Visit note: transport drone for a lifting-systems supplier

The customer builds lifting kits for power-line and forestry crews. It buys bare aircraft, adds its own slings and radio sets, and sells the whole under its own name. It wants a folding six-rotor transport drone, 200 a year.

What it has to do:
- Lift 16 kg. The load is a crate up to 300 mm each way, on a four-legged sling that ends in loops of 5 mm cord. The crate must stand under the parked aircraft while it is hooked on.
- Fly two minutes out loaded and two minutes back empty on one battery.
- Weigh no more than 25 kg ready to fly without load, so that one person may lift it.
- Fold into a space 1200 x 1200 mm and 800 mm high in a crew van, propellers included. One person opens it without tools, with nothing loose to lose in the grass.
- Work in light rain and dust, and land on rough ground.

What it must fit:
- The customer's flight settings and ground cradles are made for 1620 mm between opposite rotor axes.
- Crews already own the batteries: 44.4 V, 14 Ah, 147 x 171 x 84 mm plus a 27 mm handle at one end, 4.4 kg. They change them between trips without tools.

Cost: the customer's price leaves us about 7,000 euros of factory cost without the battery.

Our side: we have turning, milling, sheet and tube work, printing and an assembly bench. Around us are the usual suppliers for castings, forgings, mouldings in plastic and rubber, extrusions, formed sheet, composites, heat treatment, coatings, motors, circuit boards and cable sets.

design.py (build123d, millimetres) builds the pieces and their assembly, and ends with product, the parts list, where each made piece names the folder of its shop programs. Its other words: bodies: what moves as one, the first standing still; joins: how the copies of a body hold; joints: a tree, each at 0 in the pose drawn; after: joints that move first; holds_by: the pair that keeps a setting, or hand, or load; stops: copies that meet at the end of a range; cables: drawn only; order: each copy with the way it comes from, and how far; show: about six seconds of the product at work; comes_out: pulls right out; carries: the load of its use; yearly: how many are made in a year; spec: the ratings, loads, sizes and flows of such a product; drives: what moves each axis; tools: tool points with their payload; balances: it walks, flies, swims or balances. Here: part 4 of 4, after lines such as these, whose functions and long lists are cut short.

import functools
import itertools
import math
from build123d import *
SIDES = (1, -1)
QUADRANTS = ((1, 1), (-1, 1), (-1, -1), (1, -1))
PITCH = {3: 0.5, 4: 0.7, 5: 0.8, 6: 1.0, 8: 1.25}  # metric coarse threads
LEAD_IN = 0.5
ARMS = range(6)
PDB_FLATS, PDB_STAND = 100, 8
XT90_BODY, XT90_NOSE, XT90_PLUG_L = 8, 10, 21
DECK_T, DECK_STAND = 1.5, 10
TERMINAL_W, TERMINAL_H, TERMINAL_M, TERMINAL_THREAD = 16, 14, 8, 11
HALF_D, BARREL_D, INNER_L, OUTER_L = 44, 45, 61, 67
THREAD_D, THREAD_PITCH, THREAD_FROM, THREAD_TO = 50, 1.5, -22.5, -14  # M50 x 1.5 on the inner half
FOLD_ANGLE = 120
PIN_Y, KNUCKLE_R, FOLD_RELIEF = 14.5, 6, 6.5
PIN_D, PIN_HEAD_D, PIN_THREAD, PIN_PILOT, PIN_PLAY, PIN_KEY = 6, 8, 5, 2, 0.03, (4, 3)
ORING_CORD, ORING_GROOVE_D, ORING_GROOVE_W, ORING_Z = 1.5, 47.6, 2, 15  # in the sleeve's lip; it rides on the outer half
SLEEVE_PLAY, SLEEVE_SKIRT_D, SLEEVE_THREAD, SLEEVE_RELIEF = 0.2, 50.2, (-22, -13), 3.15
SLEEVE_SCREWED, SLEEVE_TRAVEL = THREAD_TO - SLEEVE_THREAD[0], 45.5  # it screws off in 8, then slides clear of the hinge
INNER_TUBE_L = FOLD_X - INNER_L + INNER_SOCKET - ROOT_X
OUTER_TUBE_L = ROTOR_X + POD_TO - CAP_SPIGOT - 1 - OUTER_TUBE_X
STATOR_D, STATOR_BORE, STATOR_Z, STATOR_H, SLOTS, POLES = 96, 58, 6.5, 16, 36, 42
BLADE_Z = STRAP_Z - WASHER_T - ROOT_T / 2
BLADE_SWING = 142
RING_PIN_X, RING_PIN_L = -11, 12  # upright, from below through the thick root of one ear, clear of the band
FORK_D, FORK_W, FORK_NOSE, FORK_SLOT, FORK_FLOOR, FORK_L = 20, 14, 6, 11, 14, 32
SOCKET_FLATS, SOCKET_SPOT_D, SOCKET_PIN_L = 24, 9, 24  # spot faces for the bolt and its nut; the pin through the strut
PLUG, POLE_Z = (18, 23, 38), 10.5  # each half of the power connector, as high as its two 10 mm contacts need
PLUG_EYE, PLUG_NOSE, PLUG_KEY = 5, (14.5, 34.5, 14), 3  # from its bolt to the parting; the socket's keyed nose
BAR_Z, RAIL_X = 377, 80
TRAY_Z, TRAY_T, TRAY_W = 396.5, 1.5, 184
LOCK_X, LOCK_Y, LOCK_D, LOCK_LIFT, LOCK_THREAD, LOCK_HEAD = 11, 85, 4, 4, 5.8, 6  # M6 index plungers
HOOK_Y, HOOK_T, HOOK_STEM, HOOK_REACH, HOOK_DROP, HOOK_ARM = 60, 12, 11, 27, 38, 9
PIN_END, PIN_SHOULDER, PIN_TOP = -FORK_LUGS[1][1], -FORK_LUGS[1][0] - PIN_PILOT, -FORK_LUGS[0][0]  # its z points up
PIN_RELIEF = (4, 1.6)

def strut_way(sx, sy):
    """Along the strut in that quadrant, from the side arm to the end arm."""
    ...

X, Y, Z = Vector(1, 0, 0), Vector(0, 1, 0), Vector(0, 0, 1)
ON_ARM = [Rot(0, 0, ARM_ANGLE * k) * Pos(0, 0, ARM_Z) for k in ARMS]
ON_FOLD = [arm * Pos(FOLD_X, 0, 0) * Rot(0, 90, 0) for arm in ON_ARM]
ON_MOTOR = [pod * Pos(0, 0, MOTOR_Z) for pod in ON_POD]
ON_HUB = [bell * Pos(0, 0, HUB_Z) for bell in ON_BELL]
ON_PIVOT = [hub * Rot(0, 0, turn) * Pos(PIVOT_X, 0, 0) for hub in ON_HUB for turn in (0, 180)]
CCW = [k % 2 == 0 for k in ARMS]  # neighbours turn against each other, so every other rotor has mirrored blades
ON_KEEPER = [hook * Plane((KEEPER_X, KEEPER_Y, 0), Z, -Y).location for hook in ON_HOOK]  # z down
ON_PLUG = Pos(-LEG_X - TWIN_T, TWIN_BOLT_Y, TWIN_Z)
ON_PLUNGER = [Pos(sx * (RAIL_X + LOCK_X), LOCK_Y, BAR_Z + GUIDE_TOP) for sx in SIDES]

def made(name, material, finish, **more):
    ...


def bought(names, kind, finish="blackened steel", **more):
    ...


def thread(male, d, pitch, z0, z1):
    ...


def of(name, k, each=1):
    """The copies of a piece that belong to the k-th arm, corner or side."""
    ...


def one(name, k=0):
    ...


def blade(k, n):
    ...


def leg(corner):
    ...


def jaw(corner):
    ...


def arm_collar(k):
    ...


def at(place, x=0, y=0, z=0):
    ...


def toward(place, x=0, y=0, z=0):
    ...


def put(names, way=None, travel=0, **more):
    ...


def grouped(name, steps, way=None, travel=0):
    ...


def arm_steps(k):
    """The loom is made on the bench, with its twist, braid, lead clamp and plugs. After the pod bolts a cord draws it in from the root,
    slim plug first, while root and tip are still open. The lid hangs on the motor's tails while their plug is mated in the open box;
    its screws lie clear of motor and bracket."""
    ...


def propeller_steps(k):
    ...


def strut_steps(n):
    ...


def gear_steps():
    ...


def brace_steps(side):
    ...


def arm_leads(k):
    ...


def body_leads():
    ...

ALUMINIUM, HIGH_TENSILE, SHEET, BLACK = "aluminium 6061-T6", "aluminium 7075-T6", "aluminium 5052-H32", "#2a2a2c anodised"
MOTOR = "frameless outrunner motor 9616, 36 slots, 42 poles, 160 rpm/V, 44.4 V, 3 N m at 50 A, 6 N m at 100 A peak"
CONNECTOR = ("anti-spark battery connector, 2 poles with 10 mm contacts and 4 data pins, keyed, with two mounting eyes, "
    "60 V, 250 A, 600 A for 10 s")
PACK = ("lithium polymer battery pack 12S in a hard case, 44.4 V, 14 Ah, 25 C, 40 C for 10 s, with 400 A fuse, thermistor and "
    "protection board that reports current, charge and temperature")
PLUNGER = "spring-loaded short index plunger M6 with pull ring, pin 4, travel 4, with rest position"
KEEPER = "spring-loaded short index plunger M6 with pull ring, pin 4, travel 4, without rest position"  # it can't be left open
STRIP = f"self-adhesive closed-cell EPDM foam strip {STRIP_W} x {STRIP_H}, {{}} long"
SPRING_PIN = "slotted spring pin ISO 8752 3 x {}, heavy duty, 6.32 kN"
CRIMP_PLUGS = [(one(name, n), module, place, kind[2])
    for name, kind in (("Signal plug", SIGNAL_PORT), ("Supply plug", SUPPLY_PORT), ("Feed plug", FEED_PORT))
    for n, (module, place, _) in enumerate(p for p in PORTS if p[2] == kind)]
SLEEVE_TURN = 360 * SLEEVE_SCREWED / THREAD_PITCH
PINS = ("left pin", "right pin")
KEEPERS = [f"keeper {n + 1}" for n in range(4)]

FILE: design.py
STRIPS = ["Nose strip-1", *of("Front strip", 0, 2), *of("Rear strip", 0, 2), "Tail strip-1"]
PLUG_PULL = PLUG_NOSE[2] - LEAD_IN
SPIN = {f"rotor {k + 1}": 1 if CCW[k] else -1 for k in ARMS}
ALL = lambda name, value: {name.format(k + 1): value for k in ARMS}

product = {
    "name": "Folding transport hexacopter",
    "yearly": 200,
    "balances": True,
    "pieces": {
        **made("Lower plate", ALUMINIUM, BLACK), **made("Upper plate", ALUMINIUM, BLACK), **made("Deck", ALUMINIUM, BLACK),
        **made("Root socket", ALUMINIUM, BLACK), **made("Pillar", ALUMINIUM, BLACK), **made("Canopy post", ALUMINIUM, BLACK),
        **made("Canopy", "ASA", "#2b2b2d plastic"), **made("Lamp lens", "PC", "#9be24a plastic"),
        **made("Side collar", "rubber EPDM", "#2b2b2d rubber"), **made("End collar", "rubber EPDM", "#2b2b2d rubber"),
        **made("Lamp board", "FR4", "green"), **made("Power board", "FR4", "green"),
        **made("Terminal base", "PC V0", "black plastic"), **made("Terminal cover", "PC V0", "black plastic"),
        **made("Arm ring", ALUMINIUM, BLACK), **made("Outer fold half", HIGH_TENSILE, BLACK),
        **made("Inner fold half", HIGH_TENSILE, BLACK, threads=[*thread(True, THREAD_D, THREAD_PITCH, THREAD_FROM, THREAD_TO),
            {"male": False, "d": PIN_THREAD, "pitch": PITCH[PIN_THREAD], "from": [-PIN_SHOULDER, PIN_Y, 0], "to": [-PIN_END, PIN_Y, 0]}]),
        **made("Lock sleeve", ALUMINIUM, BLACK, threads=thread(False, THREAD_D, THREAD_PITCH, *SLEEVE_THREAD)),
        **made("Fold pin", "stainless steel 303", "stainless steel",
            threads=thread(True, PIN_THREAD, PITCH[PIN_THREAD], PIN_END, PIN_SHOULDER - PIN_RELIEF[1])),
        **made("Pod sleeve", ALUMINIUM, BLACK), **made("End cap", "ASA", "black plastic"), **made("Controller box", ALUMINIUM, BLACK),
        **made("Box gasket", "foam", "black rubber"), **made("Box lid", SHEET, BLACK), **made("Motor bracket", SHEET, BLACK),
        **made("Stator carrier", ALUMINIUM, BLACK), **made("Bearing spacer", ALUMINIUM, "aluminium"),
        **made("Rotor bell", ALUMINIUM, BLACK),
        **made("Rotor shaft", "stainless steel 303", "stainless steel"), **made("Propeller hub", ALUMINIUM, BLACK),
        **made("Hub strap", ALUMINIUM, BLACK),
        **made("Blade CCW", "PA6-GF30", "#2b2b2d plastic"), **made("Blade CW", "PA6-GF30", "#2b2b2d plastic"),
        **made("Strut", ALUMINIUM, BLACK), **made("Strut fork", ALUMINIUM, BLACK), **made("Leg socket", ALUMINIUM, BLACK),
        **made("Leg A", ALUMINIUM, BLACK), **made("Leg B", ALUMINIUM, BLACK), **made("Skid", ALUMINIUM, BLACK),
        **made("Skid spigot", ALUMINIUM, BLACK), **made("Skid collar", "rubber EPDM", "#2b2b2d rubber"),
        **made("Side brace", ALUMINIUM, BLACK), **made("Twin clamp jaw", ALUMINIUM, BLACK), **made("Twin clamp back", ALUMINIUM, BLACK),
        **made("Connector jaw", ALUMINIUM, BLACK), **made("Leg tee", ALUMINIUM, BLACK), **made("Tee cap", ALUMINIUM, BLACK),
        **made("Crossbar", ALUMINIUM, BLACK), **made("Rail tee", ALUMINIUM, BLACK), **made("Rail", ALUMINIUM, BLACK),
        **made("Tray guide", ALUMINIUM, BLACK), **made("Load hook", ALUMINIUM, BLACK), **made("Battery tray", SHEET, BLACK),
        **made("Pod bush", "stainless steel 303", "stainless steel"), **made("Rail bush", ALUMINIUM, "aluminium"),
        **made("Connector bush", ALUMINIUM, "aluminium"), **made("Root bush", ALUMINIUM, BLACK),
        **made("Lead clamp", "rubber EPDM", "black rubber"), **made("Lead seal", "rubber EPDM", "black rubber"),
        **made("Battery pad", "rubber EPDM", "black rubber"),
        **bought("Signal plug", "keyed crimp plug, 1.25 pitch, 4 ways, 1 A", "white plastic", material="PA6", grams=0.2),
        **bought("Supply plug", "keyed crimp plug, 2.0 pitch, 6 ways, 3 A", "white plastic", material="PA6", grams=0.6),
        **bought("Feed plug", "keyed crimp plug, 3.96 pitch, 2 ways, 250 V, 7 A", "black plastic", material="PA6", grams=0.9),
        **bought("Arm socket", "XT90 upright board socket, 2 poles, 45 A, 90 A peak", "yellow plastic", material="PA6", grams=8),
        **bought("Arm plug", "XT90 cable plug, 2 poles, 45 A, 90 A peak", "yellow plastic", material="PA6", grams=7.5),
        **bought("Loom plug", "keyed hybrid plug, 2 poles with 4.5 mm contacts and 2 signal pins, 50 A, 100 A peak", "yellow plastic",
            material="PA6", grams=6),
        **bought("Power terminal", "circuit board power terminal 16 x 16, female M8, 25 solder pins, 240 A, 600 A for 10 s", "tin",
            material="brass, tinned", grams=26,
            threads=thread(False, TERMINAL_M, PITCH[TERMINAL_M], -TERMINAL_H, TERMINAL_THREAD - TERMINAL_H)),
        **bought("Cable lug", "tubular crimp cable lug 25 mm2, M8", "tin", material="copper, tinned", grams=6.6),
        **bought("Lug washer", "ribbed safety washer 8.4 x 13 x 0.8", "zinc steel", material="spring steel", grams=0.5),
        **bought("Lug screw", "ISO7380 M8x12", "zinc steel"), **bought("Cover nut", "CLINCH M3", "zinc steel"),
        **bought("Cover screw", "ISO7380 M3x20"), **bought("Connector screw", "ISO4762 M3x25"),
        **bought("Nose strip", STRIP.format(170), "black rubber", material="foam", grams=1.5),
        **bought("Front strip", STRIP.format(130), "black rubber", material="foam", grams=1.2),
        **bought("Rear strip", STRIP.format(150), "black rubber", material="foam", grams=1.4),
        **bought("Tail strip", STRIP.format(170), "black rubber", material="foam", grams=1.5),
        **bought("Phase plug", "keyed motor plug, 3 poles with 5 mm contacts, 60 A, 120 A peak", "yellow plastic", material="PA6", grams=9),
        **bought("Brace plug", "rubber plug for 16 x 1.5 tube", "black rubber", material="rubber", grams=1),
        **bought("Lamp grommet, Data grommet", "rubber grommet for a 5 mm hole, 5 x 3, 2 mm panel", "black rubber", material="rubber",
            grams=0.2, flexible=True),
        **bought("Lid pad", "FOOT 12x3.5", "black rubber"),
        **bought("Inner tube", f"carbon fibre tube 40 x 37, cut to {INNER_TUBE_L} and drilled", "#303032 plastic", material="carbon fibre",
            grams=112),
        **bought("Outer tube", f"carbon fibre tube 40 x 37, cut to {OUTER_TUBE_L} and drilled", "#303032 plastic", material="carbon fibre",
            grams=95),
        **bought("Elbow sleeve", "foam rubber tube 35 x 20, 210 long", "#2b2b2d rubber", material="foam", grams=25),
        **bought("Stator stack", MOTOR, "steel", material="laminated silicon steel", grams=310),
        **bought("Stator windings", MOTOR, "copper", material="copper, varnished", grams=190),
        **bought("Magnet ring", MOTOR, "#2b2b2d paint", material="steel ring with neodymium magnets", grams=153),
        **bought("Bearing outer ring, Bearing inner ring", "BEARING 6001", "steel"),
        **bought("Shaft circlip", "shaft circlip DIN 471 12 x 1, groove 11.5 x 1.1", material="spring steel", grams=0.5, flexible=True),
        **bought("Bore circlip", "bore circlip DIN 472 28 x 1.2, groove 29.4 x 1.3", material="spring steel", grams=1.8, flexible=True),
        **bought("Speed controller", "brushless speed controller module, sensorless, potted, with a socket for supply and signal and a "
            "motor socket, 12S 52 V, 80 A with current limit, 120 A peak in the phases", "black plastic", material="epoxy resin", grams=70),
        **bought("Flight controller", "flight controller module with gyroscopes, accelerometers, barometer, buzzer, battery data input and "
            "status lamp output, 5 V 2 W", "dark grey plastic", material="ABS", grams=56),
        **bought("GNSS module", "GNSS receiver and compass module, 5 V 0.5 W", "black plastic", material="ABS", grams=42),
        **bought("Receiver", "radio receiver module 2.4 GHz with telemetry and two aerials, 5 V 0.7 W", "black plastic", material="ABS",
            grams=14),
        **bought("Power module", "power module, 12S 52 V to 5 V 3 A, fused, with voltage sensing", "black plastic", material="ABS",
            grams=40),
        **bought("Battery", PACK, "#262628 plastic", material="ABS", grams=4400),
        **bought("Battery strap", "hook-and-loop strap 15 x 600 with buckle", "black fabric", material="fabric", grams=12, flexible=True),
        **bought("Power socket, Power plug", CONNECTOR, "#c0202c plastic", material="PA6", grams=45),
        **bought("Plunger body", PLUNGER, material="steel", grams=2.5, threads=thread(True, 6, 1, 0, -LOCK_THREAD)),
        **bought("Plunger pin", PLUNGER, "stainless steel", material="stainless steel 303", grams=2.3),
        **bought("Keeper body", KEEPER, material="steel", grams=2.5, threads=thread(True, 6, 1, 0, -LOCK_THREAD)),
        **bought("Keeper pin", KEEPER, "stainless steel", material="stainless steel 303", grams=2.3),
        **bought("Hook plate", "self-adhesive aluminium plate 120 x 10 x 0.5, printed RED PLUG OUT BEFORE HOOKING ON", "#e8c020 paint",
            material="aluminium", grams=1.6),
        **bought("Blade bolt", "shoulder screw 8 x 20, M6, ISO 7379, 12.9", material="alloy steel 12.9", grams=15.1,
            threads=thread(True, 6, 1, -2.6, -11)),
        **bought("Blade washer", "NYLON M8", "black plastic"),
        **bought("Blade spring", "wave spring washer 8 x 14 x 0.15, for 8 mm shaft, 25 N", "steel", material="spring steel", grams=0.12,
            flexible=True),
        **bought("Bearing spring", "wave spring washer 12 x 18 x 0.2, for 12 mm shaft, 25 N", "steel", material="spring steel", grams=0.22,
            flexible=True),
        **bought("Fold spring", "disc spring DIN 2093 A, 12.5 x 6.2 x 0.7, 660 N", material="spring steel 51CrV4", grams=0.51,
            flexible=True),
        **bought("Fold shim", "shim ring 6 x 12 x 0.5, steel, DIN 988", "steel", material="steel", grams=0.33),
        **bought("Stop ring", "round wire snap ring DIN 7993 A45, on a shaft 45, wire 2.5", material="spring steel", grams=5.2,
            flexible=True),
        **bought("Ring pin", f"slotted spring pin ISO 8752 3 x {RING_PIN_L}, stainless A2", "stainless steel",
            material="stainless spring steel 301", grams=0.4, flexible=True),
        **bought("Fork pin, Tee pin, Skid pin", SPRING_PIN.format(FORK_D), material="spring steel", grams=0.66, flexible=True),

        **bought("Socket pin", SPRING_PIN.format(SOCKET_PIN_L), material="spring steel", grams=0.79, flexible=True),
        **bought("Sleeve O-ring", f"ORING {BARREL_D}x{ORING_CORD}", "black rubber"),
        **bought("Inner rivet, Outer rivet", "stainless blind rivet 4 x 8, countersunk, A2, blackened, grip 2.5 to 4.5",
            material="stainless steel 304", grams=1.3, set=True),
        **bought("Pod rivet", "stainless blind rivet 4 x 8, dome, A2, blackened, grip 2.5 to 4.5", material="stainless steel 304",
            grams=1.3, set=True),
        **bought("Fold rivet", "stainless blind rivet 4 x 8, dome, A2, grip 2.5 to 4.5", "stainless steel", material="stainless steel 304",
            grams=1.3, set=True),
        **bought("Rail rivet", "blind rivet 4 x 8, dome, aluminium, grip 3 to 5", "aluminium", material="aluminium AlMg3.5", grams=0.7,
            set=True),
        **bought("Phase grommet", "rubber grommet, blind, for a 16 mm hole, 16 x 12, 1.5 mm panel", "black rubber", material="rubber",
            grams=1.5, flexible=True),
        **bought("Board standoff", "hexagon standoff M3 x 8, female-female, 5.5 across flats, brass", "brass", material="brass", grams=1.4,
            threads=thread(False, 3, 0.5, 0, PDB_STAND)),
        **bought("Deck standoff", "hexagon standoff M3 x 10, female-female, 5.5 across flats, brass", "brass", material="brass", grams=1.8,
            threads=thread(False, 3, 0.5, 0, DECK_STAND)),
        **bought("Board screw", "ISO7380 M3x5"), **bought("Standoff screw, Deck screw, Lid screw", "ISO7380 M3x6"),
        **bought("Canopy screw", "ISO7380 M3x10"), **bought("Pillar screw", "ISO7380 M3x8", "stainless steel"),  # not magnetic
        **bought("Post screw, Lens screw, Strap screw", "ISO7380 M3x8"), **bought("Bracket screw", "ISO7380 M4x8"),
        **bought("Root screw, Motor screw", "ISO7380 M4x10"),
        **bought("Rail screw", "ISO7380 M4x25", "stainless steel"), **bought("Leg bolt", "ISO7380 M4x30"),
        **bought("Pod bolt", "ISO7380 M5x12"), **bought("Box screw", "ISO10642 M5x16"),
        **bought("Ring screw", "ISO4762 M3x14"), **bought("Tee screw", "ISO4762 M3x16"),
        **bought("Hub screw", "ISO4762 M4x14", "stainless steel"), **bought("Fork bolt", "ISO4762 M4x20"),
        **bought("Clamp bolt", "ISO4762 M4x25"), **bought("Hook bolt", "ISO4762 M4x35"), **bought("Connector bolt", "ISO4762 M4x40"),
        **bought("Root bolt", "ISO4762 M5x60"),
        **bought("Fork nut, Leg nut", "ISO10511 M4"), **bought("Root nut", "ISO7040 M5"),
    },
    "bodies": {
        "frame": ["Lower plate-1"],
        **{f"outer arm {k + 1}": [name for piece, each in {
            "Outer fold half": 1, "Stop ring": 1, "Outer rivet": 2, "Outer tube": 1, "Pod sleeve": 1, "Pod rivet": 4, "End cap": 1,
            "Lead seal": 1, "Controller box": 1, "Pod bush": 2, "Pod bolt": 2, "Box screw": 2, "Speed controller": 1, "Phase plug": 1,
            "Loom plug": 1, "Box gasket": 1, "Box lid": 1, "Phase grommet": 1, "Lid pad": 2, "Lid screw": 3, "Motor bracket": 1,
            "Bracket screw": 4, "Motor screw": 4,
            "Stator carrier": 1, "Bearing outer ring": 2, "Bearing spacer": 1, "Bore circlip": 1, "Stator stack": 1,
            "Stator windings": 1}.items() for name in of(piece, k, each)] for k in ARMS},
        **{f"sleeve {k + 1}": [one("Lock sleeve", k), one("Sleeve O-ring", k)] for k in ARMS},
        **{f"rotor {k + 1}": [name for piece, each in {
            "Rotor bell": 1, "Magnet ring": 1, "Rotor shaft": 1, "Bearing inner ring": 2, "Shaft circlip": 1, "Propeller hub": 1,
            "Bearing spring": 1, "Hub screw": 4,
            "Hub strap": 1, "Strap screw": 1, "Blade bolt": 2, "Blade washer": 4, "Blade spring": 2}.items() for name in of(piece, k, each)]
                for k in ARMS},
        **{f"blade {k + 1}{'ab'[n]}": [blade(k, n)] for k in ARMS for n in (0, 1)},
        "tray": ["Battery tray-1", "Battery pad-1", "Battery-1", *of("Battery strap", 0, 2)],
        "left pin": ["Plunger pin-1"], "right pin": ["Plunger pin-2"], "plug": ["Power plug-1"],
        **{name: [one("Keeper pin", n)] for n, name in enumerate(KEEPERS)},
    },
    # Screws in metal threads are set with thread lock, and the sleeves' threads have MoS2 paste; neither is listed
    # All that enters a carbon tube is stainless, or anodised and bonded; rivets and bushes are set wet with epoxy
    # The inner rings slide on the shaft, and retaining compound sets them under the wave spring's preload
    "joins": [
        *([one(a, k), one(b, k), how] for k in ARMS for a, b, how in (
            ("Inner tube", "Inner fold half", "glue"), ("Outer tube", "Outer fold half", "glue"), ("Root bush", "Inner tube", "glue"),
            ("Pod sleeve", "Outer tube", "glue"), ("Loom plug", "Speed controller", "press"),
            ("End cap", "Pod sleeve", "glue"), ("Lead clamp", "Inner tube", "press"), ("Arm ring", "Inner tube", "clamp"),
            ("Ring pin", "Arm ring", "press"), ("Speed controller", "Controller box", "glue"), ("Phase plug", "Speed controller", "press"),
            ("Lead seal", "Pod sleeve", "glue"), ("Phase grommet", "Box lid", "press"),
            ("Stator stack", "Stator carrier", "glue"), ("Magnet ring", "Rotor bell", "glue"), ("Rotor shaft", "Rotor bell", "press"),
            ("Arm plug", "Arm socket", "press"))),
        *([part, "Power board-1", "solder"] for part in (*of("Arm socket", 0, 6), *of("Power terminal", 0, 2))),
        *([nut, "Lower plate-1", "press"] for nut in of("Cover nut", 0, 4)),
        *([part, "Lower plate-1", "glue"] for part in ("Terminal base-1", *STRIPS)),
        *([arm_collar(k), one("Inner tube", k), "press"] for k in ARMS),
        *([copy, one(seat, k), how] for k in ARMS for name, seat, how in (("Bearing outer ring", "Stator carrier", "press"),
            ("Bearing inner ring", "Rotor shaft", "glue"), ("Lid pad", "Box lid", "glue")) for copy in of(name, k, 2)),
        *(join for n, (sx, sy) in enumerate(QUADRANTS) for join in (
            *([fork, one("Strut", n), "glue"] for fork in of("Strut fork", n, 2)), [one("Leg socket", n), one("Strut", n), "glue"],
            *([pin, fork, "press"] for pin, fork in zip(of("Fork pin", n, 2), of("Strut fork", n, 2))),
            [one("Socket pin", n), one("Leg socket", n), "press"], [one("Tee pin", n), one("Leg tee", n), "press"],
            *([one(splice, n), tube, "glue"] for splice in ("Skid spigot", "Skid collar")
                for tube in (leg(n), one("Skid", SIDES.index(sx)))),
            *([pin, one("Skid spigot", n), "press"] for pin in of("Skid pin", n, 2)),
            [one("Elbow sleeve", n), leg(n), "glue"],
            [one("Leg tee", n), one("Crossbar", SIDES.index(sy)), "glue"], [one("Rail tee", n), one("Rail", SIDES.index(sx)), "glue"],
            [one("Brace plug", n), one("Side brace", SIDES.index(sx)), "press"], [one("Leg tee", n), leg(n), "clamp"],
            [one("Tee cap", n), leg(n), "clamp"],
            *([half, tube, "clamp"] for half in (jaw(n), one("Twin clamp back", n))
                for tube in (leg(n), one("Side brace", SIDES.index(sx)))))),
        ["Lamp board-1", "Lamp lens-1", "glue"], ["Battery pad-1", "Battery tray-1", "glue"],
        *([one("Hook plate", side), one("Tray guide", side), "glue"] for side in (0, 1)),
        *([plug, module, "press"] for plug, module, *_ in CRIMP_PLUGS),
        *([one(module), "Deck-1", "glue"] for module in ("Flight controller", "Receiver")),
        *([one(module), "Upper plate-1", "glue"] for module in ("GNSS module", "Power module")),
        *([strap, held, "tie"] for strap in of("Battery strap", 0, 2) for held in ("Battery-1", "Battery tray-1")),
    ],
    "joints": [
        *({"name": f"fold {k + 1}", "type": "hinge", "on": "frame", "moves": f"outer arm {k + 1}", "at": at(ON_FOLD[k], y=PIN_Y),
            "axis": [0, 0, 1], "range": [0, FOLD_ANGLE],
            "after": {f"sleeve {k + 1}.slide": SLEEVE_TRAVEL}, "holds_by": [one("Fold shim", 2 * k + 1), one("Outer fold half", k)]}
            for k in ARMS),
        *({"name": f"sleeve {k + 1}", "type": "turn-slide", "on": f"outer arm {k + 1}", "moves": f"sleeve {k + 1}", "at": at(ON_FOLD[k]),
            "axis": toward(ON_FOLD[k], z=1), "range": [0, SLEEVE_TRAVEL]} for k in ARMS),
        *({"name": f"rotor {k + 1}", "type": "hinge", "on": f"outer arm {k + 1}", "moves": f"rotor {k + 1}",
            "at": at(ON_MOTOR[k], z=STATOR_Z + STATOR_H / 2), "axis": [0, 0, 1]} for k in ARMS),
        *({"name": f"blade {k + 1}{'ab'[n]}", "type": "hinge", "on": f"rotor {k + 1}", "moves": f"blade {k + 1}{'ab'[n]}",
            "at": at(ON_PIVOT[2 * k + n], z=BLADE_Z), "axis": [0, 0, 1],
           "range": [-BLADE_SWING, BLADE_SWING], "holds_by": [one("Blade washer", 4 * k + 2 * n), blade(k, n)]} for k in ARMS
               for n in (0, 1)),
        *({"name": name, "type": "slide", "on": "frame", "moves": name, "at": at(place), "axis": [0, 0, 1], "range": [0, LOCK_LIFT]}
            for name, place in zip(PINS, ON_PLUNGER)),
        *({"name": name, "type": "slide", "on": "frame", "moves": name, "at": at(place), "axis": [0, 0, -1], "range": [0, LOCK_LIFT]}
            for name, place in zip(KEEPERS, ON_KEEPER)),
        {"name": "plug", "type": "slide", "on": "frame", "moves": "plug", "at": at(ON_PLUG, x=-PLUG[0] / 2, y=-PLUG_EYE),
            "axis": [0, -1, 0], "range": [0, PLUG_PULL], "comes_out": True},
        {"name": "tray", "type": "slide", "on": "frame", "moves": "tray", "at": [0, 0, TRAY_Z], "axis": [0, 1, 0], "range": [0, 200],
            "comes_out": True, "after": {"plug": PLUG_PULL, **dict.fromkeys(PINS, LOCK_LIFT)}},
    ],
    "stops": [
        *({"joint": f"fold {k + 1}", "at": angle, "between": [one("Outer fold half", k), one("Inner fold half", k)]} for k in ARMS
            for angle in (0, FOLD_ANGLE)),
        *({"joint": f"sleeve {k + 1}.slide", "at": travel, "between": [one("Lock sleeve", k), one(stop, k)]} for k in ARMS
            for travel, stop in ((0, "Outer fold half"), (SLEEVE_TRAVEL, "Stop ring"))),
        *({"joint": name, "at": lift, "between": [one("Plunger pin", n), one("Plunger body", n)]} for n, name in enumerate(PINS)
            for lift in (0, LOCK_LIFT)),
        *({"joint": name, "at": lift, "between": [one("Keeper pin", n), one("Keeper body", n)]} for n, name in enumerate(KEEPERS)
            for lift in (0, LOCK_LIFT)),
        {"joint": "plug", "at": 0, "between": ["Power plug-1", "Power socket-1"]},
        {"joint": "tray", "at": 0, "between": ["Battery tray-1", "Tray guide-1"]},
    ],
    # Hover takes 3400 rpm and 1.2 N m empty, 4500 rpm and 2.1 N m loaded; full throttle gives 6600 rpm, 4.4 N m and 133 N a rotor.
    "drives": [{"joint": f"rotor {k + 1}", "by": [one("Stator stack", k), one("Magnet ring", k)], "rated": 3, "peak": 6, "speed": 39000}
        for k in ARMS],
    # The load hangs between all four hooks
    "tools": [{"on": "Load hook-1", "at": [0, 0, BAR_Z - HOOK_DROP + HOOK_ARM], "payload_kg": 16}],
    "carries": [{"on": of("Load hook", 0, 4), "newtons": 160}],
    # Main rail: 12S battery, 44.4 V; 155 A in loaded hover (175 A at 40 V), 456 A at full throttle, 480 A at the controllers' limit.
    #   The pack (350 A, 560 A for 10 s) has a 400 A fuse against short circuits, which carries 480 A for minutes. Leads of 25 mm2 go to
    #   the anti-spark connector (250 A, 600 A for 10 s), which is the isolator, and on to lugs that are bolted to the power board's
    #   terminals (240 A, 600 A for 10 s); the terminal case parts the poles and clamps the leads. The 14 Ah last 11 minutes empty and
    #   5 loaded.
    # Motors 1 to 6: each has its speed controller, limited to 80 A, fed by two 12 AWG leads from an XT90 socket behind an 80 A fuse on
    #   the power board (26 A in loaded hover, 76 A peak), commanded by one signal lead from the flight controller, all three on one plug
    #   at the controller, and joined to the windings by a plug and three 12 AWG tails (35 A in loaded hover, 100 A peak). They have no
    #   brakes or encoders, and are disarmed by radio.
    # 5 V rail: 3 A from the power module, which the power board feeds through a 1 A fuse; it supplies the flight controller by a 3 A plug.
    # The GNSS and compass module, the receiver and the status lamp each have one cable to the flight controller, for supply and data.
    # The pack's data lead passes the connector and tells the flight controller its current, charge and temperature.
    "cables": [*(cable for k in ARMS for cable in arm_leads(k)), *body_leads()],
    # The battery socket's leads get their lugs on the bench; the XT90 and signal plugs of each arm's loom pass the root socket
    "order": [
        put("Lower plate-1"), put(of("Cover nut", 0, 4), Z, 5), put(["Lamp grommet-1", "Data grommet-1"], Z, 8),
        put("Terminal base-1", -Z, 10), put(of("Root socket", 0, 6), Z, 10), put(of("Root screw", 0, 24), -Z, 15),
        put(of("Pillar", 0, 4), Z, 10), put(of("Pillar screw", 0, 4), -Z, 12), put(of("Canopy post", 0, 4), Z, 10),
        put(of("Post screw", 0, 4), -Z, 12),
        *grouped("lamp", [put("Lamp lens-1"), put("Lamp board-1", Z, 18)], -Z, 10), put(of("Lens screw", 0, 2), Z, 12),
        put(of("Board standoff", 0, 4), Z, 50), put(of("Standoff screw", 0, 4), -Z, 10),
        *grouped("power board", [put("Power board-1"), put(of("Arm socket", 0, 6), Z, 5), put(of("Power terminal", 0, 2), -Z, 5)], Z, 65),
        put(of("Board screw", 0, 4), Z, 50),
        *grouped("upper plate", [put("Upper plate-1"), put("Data grommet-2", Z, 8), put(of("Deck standoff", 0, 4), Z, 10),
            put(of("Deck screw", 0, 4), -Z, 10)], Z, 15),
        put(of("Root screw", 1, 24), Z, 15), put(of("Pillar screw", 1, 4), Z, 12),
        *(step for k in ARMS for step in grouped(f"arm {k + 1}", arm_steps(k), toward(ON_ARM[k], x=1), 60)),
        put(of("Root bolt", 0, 6), Z, 65), put(of("Root nut", 0, 6), -Z, 15),
        put(of("Arm plug", 0, 6), Z, XT90_NOSE + 2), put(STRIPS, Z, 15),
        *(step for n in range(4) for step in strut_steps(n)),
        *grouped("landing gear", gear_steps(), -Z, 40),
        *(step for n, corner in enumerate(QUADRANTS)
            for step in (put(one("Leg bolt", n), -strut_way(*corner), 40), put(one("Leg nut", n), strut_way(*corner), 15))),
        *brace_steps(0), *brace_steps(1),
        put(of("Cable lug", 0, 2), -Z, 10), put(of("Lug washer", 0, 2), -Z, 10), put(of("Lug screw", 0, 2), -Z, 20),
        put("Terminal cover-1", -Z, 10), put(of("Cover screw", 0, 4), -Z, 25),
        put("Power module-1", Z, 10), put("Deck-1", Z, 10), put(of("Deck screw", 1, 4), Z, 10),
        put(["Flight controller-1", "GNSS module-1", "Receiver-1"], Z, 10),
        *(put(plug, toward(place, z=1), depth + 1) for plug, _, place, depth in CRIMP_PLUGS),
        put("Canopy-1", Z, 110), put(of("Canopy screw", 0, 4)[::2], X, 15), put(of("Canopy screw", 0, 4)[1::2], -X, 15),
        *(step for k in ARMS for step in propeller_steps(k)),
        *grouped("battery", [put("Battery tray-1"), put("Battery pad-1", Z, 20), put("Battery-1", Z, 20),
            put(of("Battery strap", 0, 2), in_place="tied")], Y, 300),
        *(put([one("Plunger body", n), one("Plunger pin", n)], Z, 15) for n in (0, 1)),
    ],
    "show": [
        {"move": {**ALL("sleeve {}.turn", SLEEVE_TURN), **ALL("sleeve {}.slide", SLEEVE_SCREWED)}, "seconds": 0.5},
        {"move": ALL("sleeve {}.slide", SLEEVE_TRAVEL), "seconds": 0.3}, {"move": ALL("fold {}", FOLD_ANGLE), "seconds": 1.1},
        {"move": ALL("fold {}", 0), "seconds": 1.1}, {"move": ALL("sleeve {}.slide", SLEEVE_SCREWED), "seconds": 0.3},
        {"move": {**ALL("sleeve {}.turn", 0), **ALL("sleeve {}.slide", 0)}, "seconds": 0.5},
        {"light": True, "seconds": 0.3}, {"move": {name: 1800 * way for name, way in SPIN.items()}, "seconds": 3, "steady": True},
    ],
    "spec": {
        "grams": 22000, "volts": 44.4,
        "loads": [  # a rotor's full thrust
            {"on": one("Propeller hub", k), "newtons": 133, "way": [0, 0, 1], "at": at(ON_HUB[k])} for k in (0, 1)],
    },
}
